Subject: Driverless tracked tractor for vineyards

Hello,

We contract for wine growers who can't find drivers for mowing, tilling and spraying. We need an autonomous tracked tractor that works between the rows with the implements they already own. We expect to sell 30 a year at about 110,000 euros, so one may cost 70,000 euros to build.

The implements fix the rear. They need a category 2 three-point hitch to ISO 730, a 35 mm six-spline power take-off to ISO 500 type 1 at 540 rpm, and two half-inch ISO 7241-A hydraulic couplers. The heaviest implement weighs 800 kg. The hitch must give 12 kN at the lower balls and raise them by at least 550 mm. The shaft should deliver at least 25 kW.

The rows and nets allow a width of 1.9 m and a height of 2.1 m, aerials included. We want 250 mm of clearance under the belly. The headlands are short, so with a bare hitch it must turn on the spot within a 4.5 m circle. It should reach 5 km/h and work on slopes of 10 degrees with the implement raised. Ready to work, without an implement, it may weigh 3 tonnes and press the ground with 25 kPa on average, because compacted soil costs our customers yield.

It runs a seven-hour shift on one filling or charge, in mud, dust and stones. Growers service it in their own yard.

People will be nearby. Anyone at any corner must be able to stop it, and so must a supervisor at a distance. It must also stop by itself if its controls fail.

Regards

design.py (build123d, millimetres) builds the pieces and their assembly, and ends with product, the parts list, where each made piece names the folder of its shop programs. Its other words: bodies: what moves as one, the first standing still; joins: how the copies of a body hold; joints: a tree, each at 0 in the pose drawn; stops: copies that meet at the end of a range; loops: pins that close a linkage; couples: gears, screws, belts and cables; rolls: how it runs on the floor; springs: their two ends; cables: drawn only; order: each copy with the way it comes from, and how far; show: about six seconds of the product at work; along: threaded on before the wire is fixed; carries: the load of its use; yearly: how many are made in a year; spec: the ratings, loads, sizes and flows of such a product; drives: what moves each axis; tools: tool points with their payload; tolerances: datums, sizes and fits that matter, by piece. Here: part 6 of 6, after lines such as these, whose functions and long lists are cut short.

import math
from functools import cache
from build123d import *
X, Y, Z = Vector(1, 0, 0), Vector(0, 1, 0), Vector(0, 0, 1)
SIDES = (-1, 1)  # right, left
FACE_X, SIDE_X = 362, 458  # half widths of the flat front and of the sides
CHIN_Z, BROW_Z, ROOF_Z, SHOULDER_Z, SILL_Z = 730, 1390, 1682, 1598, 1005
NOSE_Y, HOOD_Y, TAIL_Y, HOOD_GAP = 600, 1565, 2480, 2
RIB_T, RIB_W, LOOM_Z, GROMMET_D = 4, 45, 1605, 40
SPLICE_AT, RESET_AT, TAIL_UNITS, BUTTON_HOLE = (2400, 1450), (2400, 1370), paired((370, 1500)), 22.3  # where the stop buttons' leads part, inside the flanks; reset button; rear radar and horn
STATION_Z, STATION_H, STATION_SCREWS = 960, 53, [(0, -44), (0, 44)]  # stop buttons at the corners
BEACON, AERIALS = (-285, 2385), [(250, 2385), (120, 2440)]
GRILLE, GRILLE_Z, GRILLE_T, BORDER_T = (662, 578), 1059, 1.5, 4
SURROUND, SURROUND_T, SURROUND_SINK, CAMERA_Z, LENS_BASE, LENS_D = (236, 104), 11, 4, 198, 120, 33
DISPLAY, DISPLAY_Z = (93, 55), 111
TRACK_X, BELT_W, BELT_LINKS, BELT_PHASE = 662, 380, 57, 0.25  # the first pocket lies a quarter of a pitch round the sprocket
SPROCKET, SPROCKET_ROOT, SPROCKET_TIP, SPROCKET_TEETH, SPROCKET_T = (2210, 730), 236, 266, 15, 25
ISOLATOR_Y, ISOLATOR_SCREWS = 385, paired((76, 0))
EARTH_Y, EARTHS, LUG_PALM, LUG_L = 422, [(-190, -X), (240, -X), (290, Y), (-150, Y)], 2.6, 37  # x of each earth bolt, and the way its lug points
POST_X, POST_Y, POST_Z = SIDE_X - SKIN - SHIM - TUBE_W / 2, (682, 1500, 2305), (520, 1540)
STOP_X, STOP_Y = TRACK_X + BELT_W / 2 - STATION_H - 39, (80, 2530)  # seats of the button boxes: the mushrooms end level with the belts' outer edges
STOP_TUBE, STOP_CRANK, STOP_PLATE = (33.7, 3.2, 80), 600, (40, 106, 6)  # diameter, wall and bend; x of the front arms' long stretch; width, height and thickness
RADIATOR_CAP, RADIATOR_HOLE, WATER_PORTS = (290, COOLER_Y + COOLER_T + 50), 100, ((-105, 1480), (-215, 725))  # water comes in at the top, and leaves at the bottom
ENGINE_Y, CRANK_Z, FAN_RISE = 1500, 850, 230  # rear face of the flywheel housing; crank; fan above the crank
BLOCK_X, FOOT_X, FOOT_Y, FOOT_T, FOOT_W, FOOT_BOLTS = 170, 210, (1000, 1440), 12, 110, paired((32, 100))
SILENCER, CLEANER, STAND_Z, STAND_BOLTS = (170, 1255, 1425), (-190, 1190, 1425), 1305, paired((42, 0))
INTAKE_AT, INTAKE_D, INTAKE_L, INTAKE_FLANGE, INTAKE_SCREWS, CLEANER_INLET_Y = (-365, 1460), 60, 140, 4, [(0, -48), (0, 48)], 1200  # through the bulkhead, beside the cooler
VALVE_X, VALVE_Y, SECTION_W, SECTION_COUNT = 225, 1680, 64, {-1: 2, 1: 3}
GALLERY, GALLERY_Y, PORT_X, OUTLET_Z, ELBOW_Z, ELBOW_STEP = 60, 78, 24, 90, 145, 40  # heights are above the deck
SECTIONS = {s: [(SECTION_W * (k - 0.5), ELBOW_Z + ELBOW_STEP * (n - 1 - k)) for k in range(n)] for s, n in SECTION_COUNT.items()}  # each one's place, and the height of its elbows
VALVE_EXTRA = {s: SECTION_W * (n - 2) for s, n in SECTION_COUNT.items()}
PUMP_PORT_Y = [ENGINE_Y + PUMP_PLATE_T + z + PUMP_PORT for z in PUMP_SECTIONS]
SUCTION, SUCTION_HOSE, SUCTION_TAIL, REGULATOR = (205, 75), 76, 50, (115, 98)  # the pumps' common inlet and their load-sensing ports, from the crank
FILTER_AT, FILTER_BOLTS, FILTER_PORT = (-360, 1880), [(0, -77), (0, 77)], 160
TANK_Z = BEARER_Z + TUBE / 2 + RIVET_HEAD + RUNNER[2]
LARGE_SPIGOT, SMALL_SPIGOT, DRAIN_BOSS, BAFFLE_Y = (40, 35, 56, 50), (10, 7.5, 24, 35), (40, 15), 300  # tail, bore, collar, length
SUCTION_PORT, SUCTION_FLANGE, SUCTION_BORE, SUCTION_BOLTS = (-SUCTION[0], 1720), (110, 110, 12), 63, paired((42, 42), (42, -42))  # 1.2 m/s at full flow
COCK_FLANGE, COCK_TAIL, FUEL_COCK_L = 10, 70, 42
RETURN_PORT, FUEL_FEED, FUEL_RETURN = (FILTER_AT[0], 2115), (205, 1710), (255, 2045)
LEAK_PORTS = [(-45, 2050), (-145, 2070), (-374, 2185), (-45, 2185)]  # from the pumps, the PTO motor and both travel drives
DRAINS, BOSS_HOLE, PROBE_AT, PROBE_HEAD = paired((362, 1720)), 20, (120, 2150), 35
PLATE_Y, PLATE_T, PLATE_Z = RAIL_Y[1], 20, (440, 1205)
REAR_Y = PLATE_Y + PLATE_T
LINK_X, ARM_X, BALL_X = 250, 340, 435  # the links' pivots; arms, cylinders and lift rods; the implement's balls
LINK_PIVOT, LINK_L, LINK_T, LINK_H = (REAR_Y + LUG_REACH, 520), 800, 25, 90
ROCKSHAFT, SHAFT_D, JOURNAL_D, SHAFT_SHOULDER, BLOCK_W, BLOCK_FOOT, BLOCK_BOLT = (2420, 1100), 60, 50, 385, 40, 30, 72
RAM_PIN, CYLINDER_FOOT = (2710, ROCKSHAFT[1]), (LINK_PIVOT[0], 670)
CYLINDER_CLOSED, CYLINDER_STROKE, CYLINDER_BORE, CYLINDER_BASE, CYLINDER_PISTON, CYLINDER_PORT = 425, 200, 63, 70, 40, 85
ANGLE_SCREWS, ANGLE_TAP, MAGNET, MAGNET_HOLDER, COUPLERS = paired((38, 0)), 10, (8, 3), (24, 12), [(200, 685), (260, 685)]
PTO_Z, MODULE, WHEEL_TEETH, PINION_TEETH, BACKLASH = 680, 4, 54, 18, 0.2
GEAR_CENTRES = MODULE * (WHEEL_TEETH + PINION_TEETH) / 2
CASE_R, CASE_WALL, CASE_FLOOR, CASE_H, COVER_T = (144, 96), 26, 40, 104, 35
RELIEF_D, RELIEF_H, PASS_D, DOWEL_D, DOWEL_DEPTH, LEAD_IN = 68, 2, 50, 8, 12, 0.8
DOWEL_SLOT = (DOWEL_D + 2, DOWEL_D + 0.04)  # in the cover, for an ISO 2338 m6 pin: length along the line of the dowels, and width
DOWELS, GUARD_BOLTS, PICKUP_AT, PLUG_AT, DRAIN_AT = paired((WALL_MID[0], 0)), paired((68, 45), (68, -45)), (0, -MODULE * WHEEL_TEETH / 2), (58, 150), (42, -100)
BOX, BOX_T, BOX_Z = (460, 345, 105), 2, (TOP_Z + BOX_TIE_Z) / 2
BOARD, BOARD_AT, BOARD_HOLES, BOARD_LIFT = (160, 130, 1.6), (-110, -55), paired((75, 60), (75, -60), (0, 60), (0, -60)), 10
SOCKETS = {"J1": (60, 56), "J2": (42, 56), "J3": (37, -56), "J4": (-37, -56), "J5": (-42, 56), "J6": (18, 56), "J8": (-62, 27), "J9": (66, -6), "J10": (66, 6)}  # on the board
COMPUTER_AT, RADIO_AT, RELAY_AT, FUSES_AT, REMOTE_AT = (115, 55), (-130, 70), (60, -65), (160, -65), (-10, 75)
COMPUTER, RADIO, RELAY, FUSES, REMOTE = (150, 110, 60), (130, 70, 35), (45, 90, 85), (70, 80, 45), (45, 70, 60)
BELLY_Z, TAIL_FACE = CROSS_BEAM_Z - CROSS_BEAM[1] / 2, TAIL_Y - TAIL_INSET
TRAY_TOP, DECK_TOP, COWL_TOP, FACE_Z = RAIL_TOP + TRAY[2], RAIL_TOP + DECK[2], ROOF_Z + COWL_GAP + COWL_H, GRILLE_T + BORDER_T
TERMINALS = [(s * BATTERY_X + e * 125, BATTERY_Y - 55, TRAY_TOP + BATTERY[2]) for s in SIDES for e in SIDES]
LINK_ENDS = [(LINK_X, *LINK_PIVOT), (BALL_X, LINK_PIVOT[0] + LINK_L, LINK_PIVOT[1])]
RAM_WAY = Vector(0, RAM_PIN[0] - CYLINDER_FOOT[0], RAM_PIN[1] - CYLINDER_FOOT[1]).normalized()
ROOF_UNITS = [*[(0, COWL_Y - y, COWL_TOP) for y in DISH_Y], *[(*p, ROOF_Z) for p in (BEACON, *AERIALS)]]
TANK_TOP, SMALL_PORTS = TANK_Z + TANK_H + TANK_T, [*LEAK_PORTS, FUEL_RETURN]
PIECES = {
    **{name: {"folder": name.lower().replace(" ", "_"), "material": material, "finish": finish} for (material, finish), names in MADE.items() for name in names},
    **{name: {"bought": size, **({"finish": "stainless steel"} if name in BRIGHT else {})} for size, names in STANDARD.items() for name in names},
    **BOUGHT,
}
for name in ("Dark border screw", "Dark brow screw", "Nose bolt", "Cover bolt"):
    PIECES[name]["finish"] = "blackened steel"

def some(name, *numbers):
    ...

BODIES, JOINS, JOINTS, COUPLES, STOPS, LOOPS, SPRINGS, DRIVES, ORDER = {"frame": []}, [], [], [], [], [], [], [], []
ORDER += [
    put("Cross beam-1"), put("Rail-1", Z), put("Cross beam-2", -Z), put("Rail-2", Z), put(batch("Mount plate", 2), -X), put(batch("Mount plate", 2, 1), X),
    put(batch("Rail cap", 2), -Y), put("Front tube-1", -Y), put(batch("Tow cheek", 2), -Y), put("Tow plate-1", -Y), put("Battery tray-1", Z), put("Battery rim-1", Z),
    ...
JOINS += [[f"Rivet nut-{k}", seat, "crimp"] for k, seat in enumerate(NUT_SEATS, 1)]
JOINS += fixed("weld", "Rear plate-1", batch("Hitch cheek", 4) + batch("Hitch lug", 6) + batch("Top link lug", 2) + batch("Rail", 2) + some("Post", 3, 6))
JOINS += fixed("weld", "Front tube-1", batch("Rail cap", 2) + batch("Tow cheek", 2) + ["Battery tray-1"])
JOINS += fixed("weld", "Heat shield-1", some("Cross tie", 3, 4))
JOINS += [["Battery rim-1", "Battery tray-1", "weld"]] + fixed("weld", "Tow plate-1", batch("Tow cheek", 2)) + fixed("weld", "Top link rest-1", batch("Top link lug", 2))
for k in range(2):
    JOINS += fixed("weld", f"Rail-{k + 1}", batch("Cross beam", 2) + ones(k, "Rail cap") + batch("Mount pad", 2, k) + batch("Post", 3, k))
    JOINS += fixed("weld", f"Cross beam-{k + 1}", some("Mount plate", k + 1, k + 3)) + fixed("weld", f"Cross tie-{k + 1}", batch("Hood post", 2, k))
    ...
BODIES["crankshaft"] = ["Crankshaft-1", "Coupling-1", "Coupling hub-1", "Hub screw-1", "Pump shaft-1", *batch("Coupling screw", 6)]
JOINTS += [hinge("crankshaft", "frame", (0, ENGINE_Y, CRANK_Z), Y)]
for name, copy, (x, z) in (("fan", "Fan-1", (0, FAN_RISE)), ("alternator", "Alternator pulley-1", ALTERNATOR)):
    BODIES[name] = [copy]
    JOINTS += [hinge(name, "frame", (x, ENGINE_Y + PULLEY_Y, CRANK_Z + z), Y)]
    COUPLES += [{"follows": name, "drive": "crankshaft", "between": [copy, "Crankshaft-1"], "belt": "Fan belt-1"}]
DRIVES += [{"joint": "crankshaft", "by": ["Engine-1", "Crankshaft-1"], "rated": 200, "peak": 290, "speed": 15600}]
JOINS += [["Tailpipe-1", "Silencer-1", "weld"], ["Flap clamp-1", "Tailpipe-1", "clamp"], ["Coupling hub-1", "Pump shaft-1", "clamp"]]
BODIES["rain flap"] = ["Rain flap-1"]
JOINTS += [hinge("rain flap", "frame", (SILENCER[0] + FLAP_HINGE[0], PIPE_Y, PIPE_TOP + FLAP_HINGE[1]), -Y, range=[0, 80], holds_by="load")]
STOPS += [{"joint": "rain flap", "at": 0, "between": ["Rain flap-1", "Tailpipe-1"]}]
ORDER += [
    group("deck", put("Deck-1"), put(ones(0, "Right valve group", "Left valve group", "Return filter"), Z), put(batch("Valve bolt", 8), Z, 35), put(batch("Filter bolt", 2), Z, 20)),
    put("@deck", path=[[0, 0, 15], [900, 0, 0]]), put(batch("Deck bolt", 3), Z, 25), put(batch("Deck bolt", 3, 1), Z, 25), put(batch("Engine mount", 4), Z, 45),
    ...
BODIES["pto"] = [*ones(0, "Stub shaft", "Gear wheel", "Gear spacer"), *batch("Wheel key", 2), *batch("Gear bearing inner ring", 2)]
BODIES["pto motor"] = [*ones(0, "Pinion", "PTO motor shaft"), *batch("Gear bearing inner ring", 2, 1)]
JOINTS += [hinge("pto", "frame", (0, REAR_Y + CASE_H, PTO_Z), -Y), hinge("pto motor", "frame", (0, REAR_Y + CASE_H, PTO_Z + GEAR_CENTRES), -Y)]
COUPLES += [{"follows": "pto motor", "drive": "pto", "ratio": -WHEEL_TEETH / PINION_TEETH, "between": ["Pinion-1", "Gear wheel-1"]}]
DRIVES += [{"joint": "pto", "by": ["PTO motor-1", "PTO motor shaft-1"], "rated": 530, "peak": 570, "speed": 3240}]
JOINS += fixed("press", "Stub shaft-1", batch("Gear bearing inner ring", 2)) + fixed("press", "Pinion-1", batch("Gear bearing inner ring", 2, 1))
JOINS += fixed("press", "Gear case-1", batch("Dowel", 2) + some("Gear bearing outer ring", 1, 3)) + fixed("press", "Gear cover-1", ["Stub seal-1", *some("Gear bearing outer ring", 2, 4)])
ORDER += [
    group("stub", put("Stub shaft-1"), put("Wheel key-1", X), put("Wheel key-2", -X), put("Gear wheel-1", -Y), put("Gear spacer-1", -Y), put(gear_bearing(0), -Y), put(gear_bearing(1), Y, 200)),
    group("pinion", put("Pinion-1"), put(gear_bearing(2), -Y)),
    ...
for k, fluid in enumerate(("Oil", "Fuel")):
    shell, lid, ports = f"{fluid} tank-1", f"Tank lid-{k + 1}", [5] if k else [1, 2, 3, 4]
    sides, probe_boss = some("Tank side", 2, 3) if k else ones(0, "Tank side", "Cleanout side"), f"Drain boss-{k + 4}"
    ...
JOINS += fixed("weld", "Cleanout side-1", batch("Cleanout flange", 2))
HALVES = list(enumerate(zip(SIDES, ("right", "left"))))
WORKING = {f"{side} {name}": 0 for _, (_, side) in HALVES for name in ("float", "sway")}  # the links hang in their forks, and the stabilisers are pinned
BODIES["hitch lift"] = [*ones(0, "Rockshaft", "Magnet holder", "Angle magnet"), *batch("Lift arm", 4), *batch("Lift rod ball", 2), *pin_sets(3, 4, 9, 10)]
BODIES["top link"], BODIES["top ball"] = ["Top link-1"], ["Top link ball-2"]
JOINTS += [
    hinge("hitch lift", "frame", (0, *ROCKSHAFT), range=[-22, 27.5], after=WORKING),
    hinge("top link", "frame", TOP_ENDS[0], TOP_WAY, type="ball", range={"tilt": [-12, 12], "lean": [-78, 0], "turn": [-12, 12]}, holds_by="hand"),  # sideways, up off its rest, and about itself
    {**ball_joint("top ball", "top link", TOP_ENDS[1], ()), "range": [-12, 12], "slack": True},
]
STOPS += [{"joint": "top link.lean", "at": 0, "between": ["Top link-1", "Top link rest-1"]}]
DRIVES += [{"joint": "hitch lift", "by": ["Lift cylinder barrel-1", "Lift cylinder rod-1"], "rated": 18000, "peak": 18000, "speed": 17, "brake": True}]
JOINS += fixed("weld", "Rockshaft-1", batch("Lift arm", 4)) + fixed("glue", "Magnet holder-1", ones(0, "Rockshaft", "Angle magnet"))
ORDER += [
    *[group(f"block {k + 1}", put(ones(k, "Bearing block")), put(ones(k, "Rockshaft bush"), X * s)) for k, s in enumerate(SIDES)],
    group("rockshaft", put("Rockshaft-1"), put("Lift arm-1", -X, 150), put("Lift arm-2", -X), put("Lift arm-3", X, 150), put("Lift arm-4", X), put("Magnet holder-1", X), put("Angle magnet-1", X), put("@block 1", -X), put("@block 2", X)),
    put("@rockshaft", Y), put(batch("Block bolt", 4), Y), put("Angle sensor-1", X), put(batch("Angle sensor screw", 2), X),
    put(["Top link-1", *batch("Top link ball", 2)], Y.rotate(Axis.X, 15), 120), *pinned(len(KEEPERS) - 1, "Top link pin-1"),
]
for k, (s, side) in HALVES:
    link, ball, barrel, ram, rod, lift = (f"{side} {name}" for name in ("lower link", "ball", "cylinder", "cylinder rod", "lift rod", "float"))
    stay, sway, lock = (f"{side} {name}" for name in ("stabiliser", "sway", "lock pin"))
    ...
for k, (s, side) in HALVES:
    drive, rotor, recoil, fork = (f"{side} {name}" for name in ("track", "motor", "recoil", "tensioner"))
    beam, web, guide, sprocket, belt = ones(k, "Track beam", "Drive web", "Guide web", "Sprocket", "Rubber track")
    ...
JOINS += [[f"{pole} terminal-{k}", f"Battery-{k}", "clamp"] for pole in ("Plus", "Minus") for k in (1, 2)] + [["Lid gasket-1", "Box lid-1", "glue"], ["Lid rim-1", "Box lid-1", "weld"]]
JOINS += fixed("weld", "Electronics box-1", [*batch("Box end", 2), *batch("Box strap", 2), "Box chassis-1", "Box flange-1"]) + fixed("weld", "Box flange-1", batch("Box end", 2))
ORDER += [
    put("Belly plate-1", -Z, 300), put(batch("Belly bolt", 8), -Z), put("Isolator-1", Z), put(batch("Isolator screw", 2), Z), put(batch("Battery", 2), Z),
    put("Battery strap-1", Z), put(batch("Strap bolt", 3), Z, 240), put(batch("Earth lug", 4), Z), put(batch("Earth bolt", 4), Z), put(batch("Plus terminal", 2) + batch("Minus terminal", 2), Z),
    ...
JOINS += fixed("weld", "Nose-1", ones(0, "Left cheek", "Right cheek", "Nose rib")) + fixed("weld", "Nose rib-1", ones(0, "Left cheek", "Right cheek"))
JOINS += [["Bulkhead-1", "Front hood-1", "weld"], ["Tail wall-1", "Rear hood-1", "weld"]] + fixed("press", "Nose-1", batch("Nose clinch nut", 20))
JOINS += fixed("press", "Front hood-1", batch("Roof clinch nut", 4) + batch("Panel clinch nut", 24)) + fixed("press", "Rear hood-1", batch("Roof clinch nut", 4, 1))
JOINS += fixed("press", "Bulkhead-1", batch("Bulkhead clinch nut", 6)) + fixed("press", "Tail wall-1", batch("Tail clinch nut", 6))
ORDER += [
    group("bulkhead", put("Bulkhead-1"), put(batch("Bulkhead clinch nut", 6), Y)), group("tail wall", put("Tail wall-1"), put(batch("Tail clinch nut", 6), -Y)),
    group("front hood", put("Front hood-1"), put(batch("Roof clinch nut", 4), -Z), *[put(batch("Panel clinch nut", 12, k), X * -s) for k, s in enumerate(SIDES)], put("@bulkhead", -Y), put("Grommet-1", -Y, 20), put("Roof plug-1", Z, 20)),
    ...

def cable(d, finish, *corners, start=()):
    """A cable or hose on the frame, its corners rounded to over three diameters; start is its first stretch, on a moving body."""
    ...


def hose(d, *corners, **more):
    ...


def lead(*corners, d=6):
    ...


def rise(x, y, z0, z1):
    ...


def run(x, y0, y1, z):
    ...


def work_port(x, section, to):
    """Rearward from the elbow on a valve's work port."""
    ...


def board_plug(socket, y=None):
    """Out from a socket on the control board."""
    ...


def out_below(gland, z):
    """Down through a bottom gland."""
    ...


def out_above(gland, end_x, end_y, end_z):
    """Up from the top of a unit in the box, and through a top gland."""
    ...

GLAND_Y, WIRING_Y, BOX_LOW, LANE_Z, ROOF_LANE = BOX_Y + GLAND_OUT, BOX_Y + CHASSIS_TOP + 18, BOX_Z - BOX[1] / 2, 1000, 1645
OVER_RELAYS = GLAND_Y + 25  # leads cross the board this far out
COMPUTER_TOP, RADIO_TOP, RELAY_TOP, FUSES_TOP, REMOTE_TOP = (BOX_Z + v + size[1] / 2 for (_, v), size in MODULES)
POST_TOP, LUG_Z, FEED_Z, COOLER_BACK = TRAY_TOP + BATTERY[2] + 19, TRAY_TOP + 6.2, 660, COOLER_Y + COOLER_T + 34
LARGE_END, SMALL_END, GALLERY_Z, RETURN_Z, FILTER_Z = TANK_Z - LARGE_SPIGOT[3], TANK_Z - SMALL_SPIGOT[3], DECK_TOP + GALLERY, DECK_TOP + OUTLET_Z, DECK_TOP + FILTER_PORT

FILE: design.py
INNER, OUTER, PILOT_Z, SIGNAL_Z, PROBE_Z = VALVE_X - PORT_X, VALVE_X + PORT_X, DECK_TOP + 100, CRANK_Z + REGULATOR[1], TANK_TOP + DRAIN_BOSS[1]
VALVE_BACK, VALVE_INLET = {s: VALVE_Y + 118 + VALVE_EXTRA[s] for s in SIDES}, {s: VALVE_Y + s * GALLERY_Y + VALVE_EXTRA[s] for s in SIDES}
MOTOR_Y, MOTOR_Z, DRIVE_X, DRIVE_Z, DRIVE_TOP, BRAKE_Z = REAR_Y - 197, PTO_Z + GEAR_CENTRES, TRACK_X - 323, SPROCKET[1] + 20, SPROCKET[1] + 69, SPROCKET[1] - 28
DRIVE_Y = [SPROCKET[0] + s * 28 for s in SIDES]

# Oil; each pump gives 111 l/min. End fittings, tees, hose clamps and the ties along the lanes aren't drawn
#   Suction: strainer in the tank's front half > cock > both pumps. Each group's dump valve sends its pump's oil to the return unless it has current.
#   Front pump > right valve group > both tracks, 40 l/min each at 250 bar (280 peak); a section's pressure releases its track's brake.
#   Rear pump > left valve group, a section each > hitch, 180 bar; power take-off, 102 l/min at 210 bar; both implement couplers, 180 bar.
#   Return: right group > left group > cooler > filter > diffuser in the tank's rear half. Leak oil goes straight to the standpipes there.
HOSES = [
    hose(SUCTION_HOSE, *run(SUCTION_PORT[0], SUCTION_PORT[1] + COCK_TAIL, PUMP_PORT_Y[1] - SUCTION_TAIL, CRANK_Z + SUCTION[1])),
    *[hose(30, *run(0, y - 20, VALVE_INLET[s], GALLERY_Z), (s * (VALVE_X - 68), VALVE_INLET[s], GALLERY_Z)) for s, y in zip(SIDES, PUMP_PORT_Y)],
    *[hose(11, (s * 25, y - 80, SIGNAL_Z), *run(s * 85, y - 80, VALVE_Y - GALLERY_Y, SIGNAL_Z)[: 1 + (s > 0)], *rise(s * VALVE_X, VALVE_Y - GALLERY_Y, SIGNAL_Z, DECK_TOP + 125)) for s, y in zip(SIDES, PUMP_PORT_Y)],
    # return
    hose(35, *run(-INNER, VALVE_BACK[-1], 2030, GALLERY_Z), *run(INNER, 2030, VALVE_BACK[1], GALLERY_Z)),
    hose(42, *run(OUTER, VALVE_Y - 118, 1300, RETURN_Z), *run(270, 1150, COOLER_BACK, RETURN_Z)),
    hose(42, *run(-270, COOLER_BACK, 890, RETURN_Z), *run(FILTER_AT[0], 1090, FILTER_AT[1] - 68, FILTER_Z)),
    hose(52, (FILTER_AT[0], FILTER_AT[1] + 68, FILTER_Z), *rise(*RETURN_PORT, FILTER_Z, LARGE_END)),
    # tracks and their brakes
    *[hose(22, *work_port(-x, 0, 2020), (-x, y, DRIVE_Z), (-DRIVE_X, y, DRIVE_Z)) for x, y in zip((OUTER, INNER), DRIVE_Y)],
    *[hose(22, *work_port(-x, 1, 1960), (-x, y, 715), (200, y, 715), (270, y, DRIVE_Z), (DRIVE_X, y, DRIVE_Z)) for x, y in zip((INNER, OUTER), DRIVE_Y)],
    hose(11, *run(-VALVE_X - 32, VALVE_BACK[-1] - 12, 1850, PILOT_Z), *run(-285, 1950, SPROCKET[0], BRAKE_Z), (-DRIVE_X - 4, SPROCKET[0], BRAKE_Z)),
    hose(11, *run(32 - VALVE_X, VALVE_BACK[-1] - 12, 1850, PILOT_Z), *run(-150, 1950, 2060, PILOT_Z), *run(-150, 2130, SPROCKET[0], 655), (275, SPROCKET[0], 655), (310, SPROCKET[0], BRAKE_Z), (DRIVE_X + 4, SPROCKET[0], BRAKE_Z)),
    # power take-off and implement
    hose(30, *work_port(INNER, 1, 1850), *run(INNER, 2000, MOTOR_Y, MOTOR_Z + 30), (83, MOTOR_Y, MOTOR_Z + 30)),
    hose(30, *run(OUTER, VALVE_BACK[1], 1950, GALLERY_Z), (OUTER, MOTOR_Y, MOTOR_Z - 30), (83, MOTOR_Y, MOTOR_Z - 30)),
    hose(22, *work_port(INNER, 2, 1950), *run(COUPLERS[0][0], 2110, PLATE_Y - 18, COUPLERS[0][1])),
    hose(22, *work_port(OUTER, 2, 1840), (295, 1940, 785), (295, 2080, 685), *run(COUPLERS[1][0], 2170, PLATE_Y - 18, COUPLERS[1][1])),
    # leak oil
    hose(16, (LEAK_PORTS[0][0], PUMP_PORT_Y[1] + 25, 900), *rise(*LEAK_PORTS[0], 900, SMALL_END)),
    hose(16, (-79, MOTOR_Y, MOTOR_Z), (-135, MOTOR_Y, MOTOR_Z), *rise(*LEAK_PORTS[1], 870, SMALL_END)),
    hose(16, *rise(LEAK_PORTS[2][0], SPROCKET[0], DRIVE_TOP, 880), *rise(*LEAK_PORTS[2], 990, SMALL_END)),
    hose(16, *rise(-LEAK_PORTS[2][0], SPROCKET[0], DRIVE_TOP, 970), *rise(*LEAK_PORTS[3], 970, SMALL_END)),
]
for _, (s, side) in HALVES:  # lift cylinders; the right one's hose is teed into the left one's
    x, z, port = 235, 910, Vector(s * (ARM_X - 50), *CYLINDER_FOOT) + RAM_WAY * CYLINDER_PORT
    ends = [(x, 1900, z), *work_port(OUTER, 0, 1800)[::-1]] if s > 0 else [(-x, 2270, z), (x, 2270, z)]
    HOSES += [hose(17, (s * x, REAR_Y, z), *ends, start=[(f"{side} cylinder", port, X * -s), (f"{side} cylinder", port + (Z - X * s) * (ARM_X - 50 - x), Z)])]

# Coolant, intake air, exhaust and fuel; the engine breathes from the nose, ahead of the cooler
(TOP_X, TOP_HOSE_Z), (LOW_X, LOW_HOSE_Z) = WATER_PORTS
HOSES += [
    hose(32, (TOP_X, COOLER_BACK, TOP_HOSE_Z), *rise(TOP_X, 930, TOP_HOSE_Z, CRANK_Z + 360)),
    hose(32, (LOW_X, COOLER_BACK, LOW_HOSE_Z), *rise(LOW_X, 925, LOW_HOSE_Z, 1060), (-115, 925, 1060)),
    hose(INTAKE_D + 8, *run(INTAKE_AT[0], NOSE_Y + INTAKE_L, CLEANER_INLET_Y, INTAKE_AT[1])),
    hose(50, *rise(CLEANER[0] + 15, CLEANER[1] - 120, CLEANER[2] - 105, CRANK_Z + 340)),
    cable(50, "stainless steel", *rise(SILENCER[0] + 45, SILENCER[1] - 50, SILENCER[2] - 105, CRANK_Z + 330)),
    hose(16, *rise(*FUEL_FEED, TANK_Z - DRAIN_BOSS[1] - FUEL_COCK_L, 968), (FUEL_FEED[0], 1545, 968), (-330, 1545, 968), (-330, 1090, 1060), (-202, 1090, 1060)),
    hose(16, *rise(*FUEL_RETURN, SMALL_END, 990), (FUEL_RETURN[0], 1545, 990), (-355, 1545, 990), (-355, 1300, 1080), (-115, 1300, 1080)),
]

# Supply rails
#   12 V, 550 A for seconds: both batteries > isolator > starter (50 mm2, unfused as usual); the alternator charges with 90 A (25 mm2).
#   Minus: batteries, engine and electronics each have an earth bolt on the frame.
#   12 V, 60 A: isolator > fuse box (2 x 10 mm2) > computer 5 A, receiver 1 A, radio stop 1 A, safety relay 15 A, control board 15 A, beacon 1 A.
#   12 V, 10 A, switched: control board J2 > safety relay's first contact > J2 > valve coils and both dump valves.
#   12 V, 10 A, switched: safety relay's second contact > the engine's run supply (2.5 mm2); without it the injection stops.
#   5 V, 0.2 A: made on the board, for its chips and the angle sensor.
# Drives and inputs
#   Both tracks: four coils on Q1 to Q4, J3. Hitch, power take-off and implement: five coils on Q5 to Q9, J4. 1.5 A each, 0.75 mm2.
#   The switches are on the high side; each section has a resettable fuse, and a shunt that reports its current. Dump valves: J3 and J4, 0.8 A each, straight on the rail.
#   Track brakes: springs apply them whenever their valve section is without current.
#   Track and power take-off pickups, hitch angle sensor: J5. Engine control (start, speed) and computer: CAN on J6, clamped by D25. Horn, before each start: Q10, J8.
#   Camera, both radars and both tank probes: computer, which stops on low or hot oil. Antennas and first aerial: receiver. Second aerial: radio stop.
#   The computer ramps its braking, and reverses at 2 km/h at most while the hitch is raised.
# Stop circuit
#   Four mushrooms (one at each corner) and the radio stop lie in the safety relay's two channels.
#   So does one isolated contact of each of the board's force-guided permit relays (J9): K1 in the first channel, K2 in the second.
#   K1 holds only while the board's controller sends pulses, and K2 only while the computer does (J10); either stops them at a fault or an obstacle.
#   Before each start both let go, and each of the two reads the break contact of the other's relay.
#   Any one drops both contacts: engine and coils lose their supply, the dump valves open and the brakes close. The board reads the rail and zeroes its outputs.
#   The relay closes again only when the reset button is pressed and let go.
BATTERY_ENDS = [(-296, EARTHS[0][0] - LUG_L, EARTH_Y, LUG_Z), (-120, -65, ISOLATOR_Y, 680), (130, EARTHS[1][0] - LUG_L, EARTH_Y, LUG_Z), (296, 65, ISOLATOR_Y, 680)]
LEADS = [
    *[cable(12, finish, *run(x, y + 30, y + 90, POST_TOP), *rise(drop, end[1], POST_TOP, end[2]), end) for (x, y, _), finish, (drop, *end) in zip(TERMINALS, ("black rubber", "red rubber") * 2, BATTERY_ENDS)],
    hose(12, *run(EARTHS[2][0], EARTH_Y + LUG_L, 1090, LUG_Z), *rise(215, 1200, FEED_Z, 780), (BLOCK_X, 1200, 780)),
    hose(7, *run(EARTHS[3][0], EARTH_Y + LUG_L, 485, LUG_Z), (-200, 515, FEED_Z)),
    cable(12, "red rubber", *run(0, ISOLATOR_Y + 32, 520, FEED_Z), (-290, 560, FEED_Z), *rise(-290, 1150, FEED_Z, 860), (-290, 1300, 1008), (-212, 1300, 1008)),
    cable(9, "red rubber", *run(18, ISOLATOR_Y + 32, 490, FEED_Z), (310, 540, FEED_Z), *rise(310, 1110, FEED_Z, 965), *run(200, 1110, 1040, 965)),
    hose(12, *run(-18, ISOLATOR_Y + 32, 490, FEED_Z), (-309, 530, FEED_Z), *rise(-309, 2300, FEED_Z, LANE_Z), (-200, 2300, LANE_Z), *rise(-200, GLAND_Y, LANE_Z, BOX_LOW + 25), (-180, WIRING_Y, FUSES_TOP - FUSES[1] - 6)),
    lead(*board_plug("J6", OVER_RELAYS), *out_below(-65, 1170), *rise(-119, GLAND_Y, 1080, LANE_Z), (-119, 2280, LANE_Z), *run(-95, 2200, 1545, LANE_Z + 8), *run(-95, 1545, ENGINE_Y - 115, 1100)),
    lead(*rise(-48, WIRING_Y + 40, RELAY_TOP - RELAY[1], BOX_LOW + 44), *rise(0, GLAND_Y, BOX_LOW + 22, 1190), *rise(-110, GLAND_Y, 1050, LANE_Z), (-110, 2290, LANE_Z), *run(-83, 2200, 1545, LANE_Z + 8), *run(-83, 1545, ENGINE_Y - 115, 1100)),
    lead(*board_plug("J5", OVER_RELAYS), *out_below(65, 960), *rise(170, GLAND_Y, 880, PTO_Z + PICKUP_AT[1]), (170, 2535, PTO_Z + PICKUP_AT[1]), *run(0, 2535, REAR_Y + CASE_H + COVER_T + 25, PTO_Z + PICKUP_AT[1])),
    lead(*board_plug("J5", OVER_RELAYS), *out_below(200, 1190), (290, GLAND_Y, 1215), *rise(437, GLAND_Y - 15, 1215, ROCKSHAFT[1]), (437, ROCKSHAFT[0] - 34, ROCKSHAFT[1])),
    # under the roof
    lead((-FUSES_AT[0] - FUSES[0] / 2, GLAND_Y, FUSES_TOP - 15), (-216, GLAND_Y, FUSES_TOP - 15), *out_above(-198, -216, GLAND_Y, COMPUTER_TOP)[1:], *rise(*BEACON, ROOF_LANE, ROOF_Z - 16)),
    lead(*out_above(-162, -162, GLAND_Y, COMPUTER_TOP), *rise(-PROBE_AT[0], PROBE_AT[1], ROOF_LANE, PROBE_Z + PROBE_HEAD)),
    lead(*[(s * (PROBE_AT[0] - 13), PROBE_AT[1], PROBE_Z + 14) for s in SIDES]),
    lead(*out_above(-90, -90, GLAND_Y, COMPUTER_TOP), *run(-8, 720, 420, LOOM_Z), *rise(-60, 14, 1330, GRILLE_Z + CAMERA_Z + 15)),
    lead(*out_above(-54, -54, GLAND_Y, COMPUTER_TOP), *run(8, 720, 420, LOOM_Z), *rise(135, 14, 1330, GRILLE_Z + DISPLAY_Z), (52, 14, GRILLE_Z + DISPLAY_Z)),
    *[lead(*out_above(x, x, WIRING_Y, RADIO_TOP), *rise(x, vent, ROOF_LANE, 1712), *rise(0, y, 1712, z - 16)) for x, vent, (_, y, z) in zip((90, 126), (1850, 2080), ROOF_UNITS)],
    lead(*out_above(198, 185, WIRING_Y, RADIO_TOP), *rise(*AERIALS[0], ROOF_LANE, ROOF_Z - 16)),
    lead(*out_above(54, 24, GLAND_Y, REMOTE_TOP), *rise(*AERIALS[1], ROOF_LANE, ROOF_Z - 16)),
    *[lead(*start, (gland, 2420, ROOF_LANE), *rise(x, 2420, ROOF_LANE, z), (x, TAIL_FACE - 16, z)) for gland, start, (x, z) in zip((-126, 162), (out_above(-126, -126, GLAND_Y, COMPUTER_TOP), [*board_plug("J8", 2395), *out_above(162, 172, 2395, RADIO_TOP)[1:]]), TAIL_UNITS)],
    lead(*rise(SIDE_X - 28, *SPLICE_AT, RESET_AT[1] + 11)),
]
for s, socket in zip(SIDES, ("J3", "J4")):
    fork, flank, over = (s * 120, VALVE_Y - 8, 880 + 20 * s), s * (SIDE_X - 28), STATION_Z + 25
    LEADS += [lead(*board_plug("J5", OVER_RELAYS), *out_below(s * 165, LANE_Z), (s * 165, 2250, LANE_Z), (s * 420, 2250, 930), *rise(s * (TRACK_X - 200), SPROCKET[0], 900, SPROCKET[1] + 83))]
    LEADS += [lead(*board_plug(socket, OVER_RELAYS), *out_below(s * 130, LANE_Z), (s * 130, 2290, LANE_Z), *run(fork[0], 2210, fork[1], LANE_Z), fork, d=9)]
    LEADS += [lead(fork, (s * (VALVE_X + u), fork[1], z), *rise(s * (VALVE_X + u), VALVE_Y + y, 775, DECK_TOP + 108), d=5) for u, z in ((-84, 800), (84, fork[2])) for y, _ in SECTIONS[s]]
    LEADS += [lead(fork, (s * (VALVE_X + 84), fork[1], fork[2]), *rise(s * (VALVE_X + 84), VALVE_Y - GALLERY_Y, 800, DECK_TOP + 108), d=5)]
    # mushrooms; their leads lie over the stop arms, and enter the boxes from behind
    LEADS += [lead(*rise(-60 + s * 10, WIRING_Y + 50, RELAY_TOP, COMPUTER_TOP + 10), *rise(s * 18, GLAND_Y, 1570, ROOF_LANE), (s * 18, 2458, ROOF_LANE), (s * 310, 2458, ROOF_LANE), (s * 310, *SPLICE_AT), (flank, *SPLICE_AT))]
    LEADS += [lead(*rise(flank, *SPLICE_AT, 1596), (flank, 860, 1596), *rise(s * 398, 800, 1596, 1525), *rise(flank, 780, 1490, over), (s * 480, POST_Y[0] + 8, over), *run(s * STOP_CRANK, POST_Y[0] + 8, STOP_Y[0] + 27, over), (s * STOP_X, STOP_Y[0] + 27, over))]
    LEADS += [lead((flank, *SPLICE_AT), *rise(s * 438, 2455, SPLICE_AT[1], over), (s * 438, STOP_Y[1] - 27, over), (s * STOP_X, STOP_Y[1] - 27, over))]
FUSE_TAP = rise(-160, WIRING_Y, FUSES_TOP - FUSES[1] - 6, BOX_LOW + 35)
LEADS += [  # inside the box
    lead(*FUSE_TAP, *rise(-RELAY_AT[0], WIRING_Y, BOX_LOW + 35, RELAY_TOP - RELAY[1] - 6)),
    lead(*FUSE_TAP, (0, WIRING_Y, BOX_LOW + 35), (0, GLAND_Y, RELAY_TOP), *board_plug("J1")[::-1]),
    lead(*FUSE_TAP, *rise(-109, WIRING_Y + 14, BOX_LOW + 35, COMPUTER_TOP - COMPUTER[1])),
    lead(*FUSE_TAP, *rise(10, WIRING_Y, BOX_LOW + 35, 1437), *rise(70, WIRING_Y, 1437, RADIO_TOP - RADIO[1] - 6), d=4),
    lead(*FUSE_TAP, *rise(-REMOTE_AT[0], WIRING_Y, BOX_LOW + 35, REMOTE_TOP - REMOTE[1] - 6), d=4),
    lead((RELAY[0] / 2 - RELAY_AT[0], GLAND_Y + 8, RELAY_TOP - 20), (20, GLAND_Y + 8, RELAY_TOP - 20), *board_plug("J2", GLAND_Y + 8)[::-1]),
    lead((RELAY[0] / 2 - RELAY_AT[0], GLAND_Y + 30, BOX_Z + BOARD_AT[1] + SOCKETS["J9"][1]), *board_plug("J9", GLAND_Y + 30)[::-1]),
    lead((COMPUTER[0] / 2 - COMPUTER_AT[0], GLAND_Y + 16, 1430), (25, GLAND_Y + 16, 1430), *board_plug("J10", GLAND_Y + 16)[::-1], d=4),
    lead((RELAY[0] / 2 - RELAY_AT[0], GLAND_Y + 18, RELAY_TOP - 5), *rise(-REMOTE_AT[0], GLAND_Y + 18, RELAY_TOP - 5, REMOTE_TOP - REMOTE[1])),
    lead((COMPUTER[0] / 2 - COMPUTER_AT[0], GLAND_Y, 1440), (20, GLAND_Y, 1440), *board_plug("J6")[::-1]),
    lead(*rise(-72, WIRING_Y - 10, COMPUTER_TOP, 1555), *rise(72, WIRING_Y - 10, 1555, RADIO_TOP)),
]
CABLES = HOSES + LEADS
product = {
    "name": "Autonomous tracked vineyard tractor",
    "yearly": 30,
    "pieces": PIECES,
    "bodies": BODIES,
    "joins": JOINS,
    "joints": JOINTS,
    "stops": STOPS,
    "loops": LOOPS,
    "couples": COUPLES,
    "springs": SPRINGS,
    "drives": DRIVES,
    "tools": [{"on": f"Link ball-{2 * k + 2}", "at": [s * BALL_X, *LINK_ENDS[1][1:]], "payload_kg": 400} for k, s in enumerate(SIDES)],
    "carries": [{"on": some("Link ball", 2, 4), "newtons": 12000}],
    "rolls": {"along": [0, -1, 0], "wheels": [["right track", "Sprocket-1"], ["left track", "Sprocket-2"]], "driven_by": "left track"},
    "cables": CABLES,
    "order": ORDER,
    "tolerances": {"Gear cover": {"features": [{"at": [DOWELS[1][0], s * DOWEL_SLOT[1] / 2, DOWEL_DEPTH / 2], "place": 0.02} for s in SIDES]}},  # the flanks of the dowel's slot
    "show": [
        {"move": {"hitch lift": -20, "crankshaft": 720, "rain flap": 60, **WORKING}, "seconds": 1.2},
        {"move": {"left track": 360, "right track": 360, "pto": 1080, "crankshaft": 2880, **WORKING}, "seconds": 3.3, "steady": True},
        {"move": {"hitch lift": 26, "crankshaft": 3600, **WORKING}, "seconds": 1.5},
    ],
    "spec": {
        "grams": 2500000,
        "volts": 12,
        "flows": [  # through the vented tanks, from return to suction
            {"of": "oil", "bar": 0.05, "in": [*RETURN_PORT, LARGE_END + 5], "out": [SUCTION_PORT[0], SUCTION_PORT[1] + COCK_TAIL - 5, CRANK_Z + SUCTION[1]]},
            {"of": "diesel", "bar": 0.05, "in": [*FUEL_RETURN, SMALL_END + 5], "out": [*FUEL_FEED, TANK_Z - DRAIN_BOSS[1] - FUEL_COCK_L + 5], "bore": 6},
        ],
        "work": [{"drive": "hitch lift", "by": "fluid", "out": "left lower link.turn", "travel": 42, "newtons": 12000 * LINK_L, "rated": 18000000}],  # 12 kN at the balls
    },
}
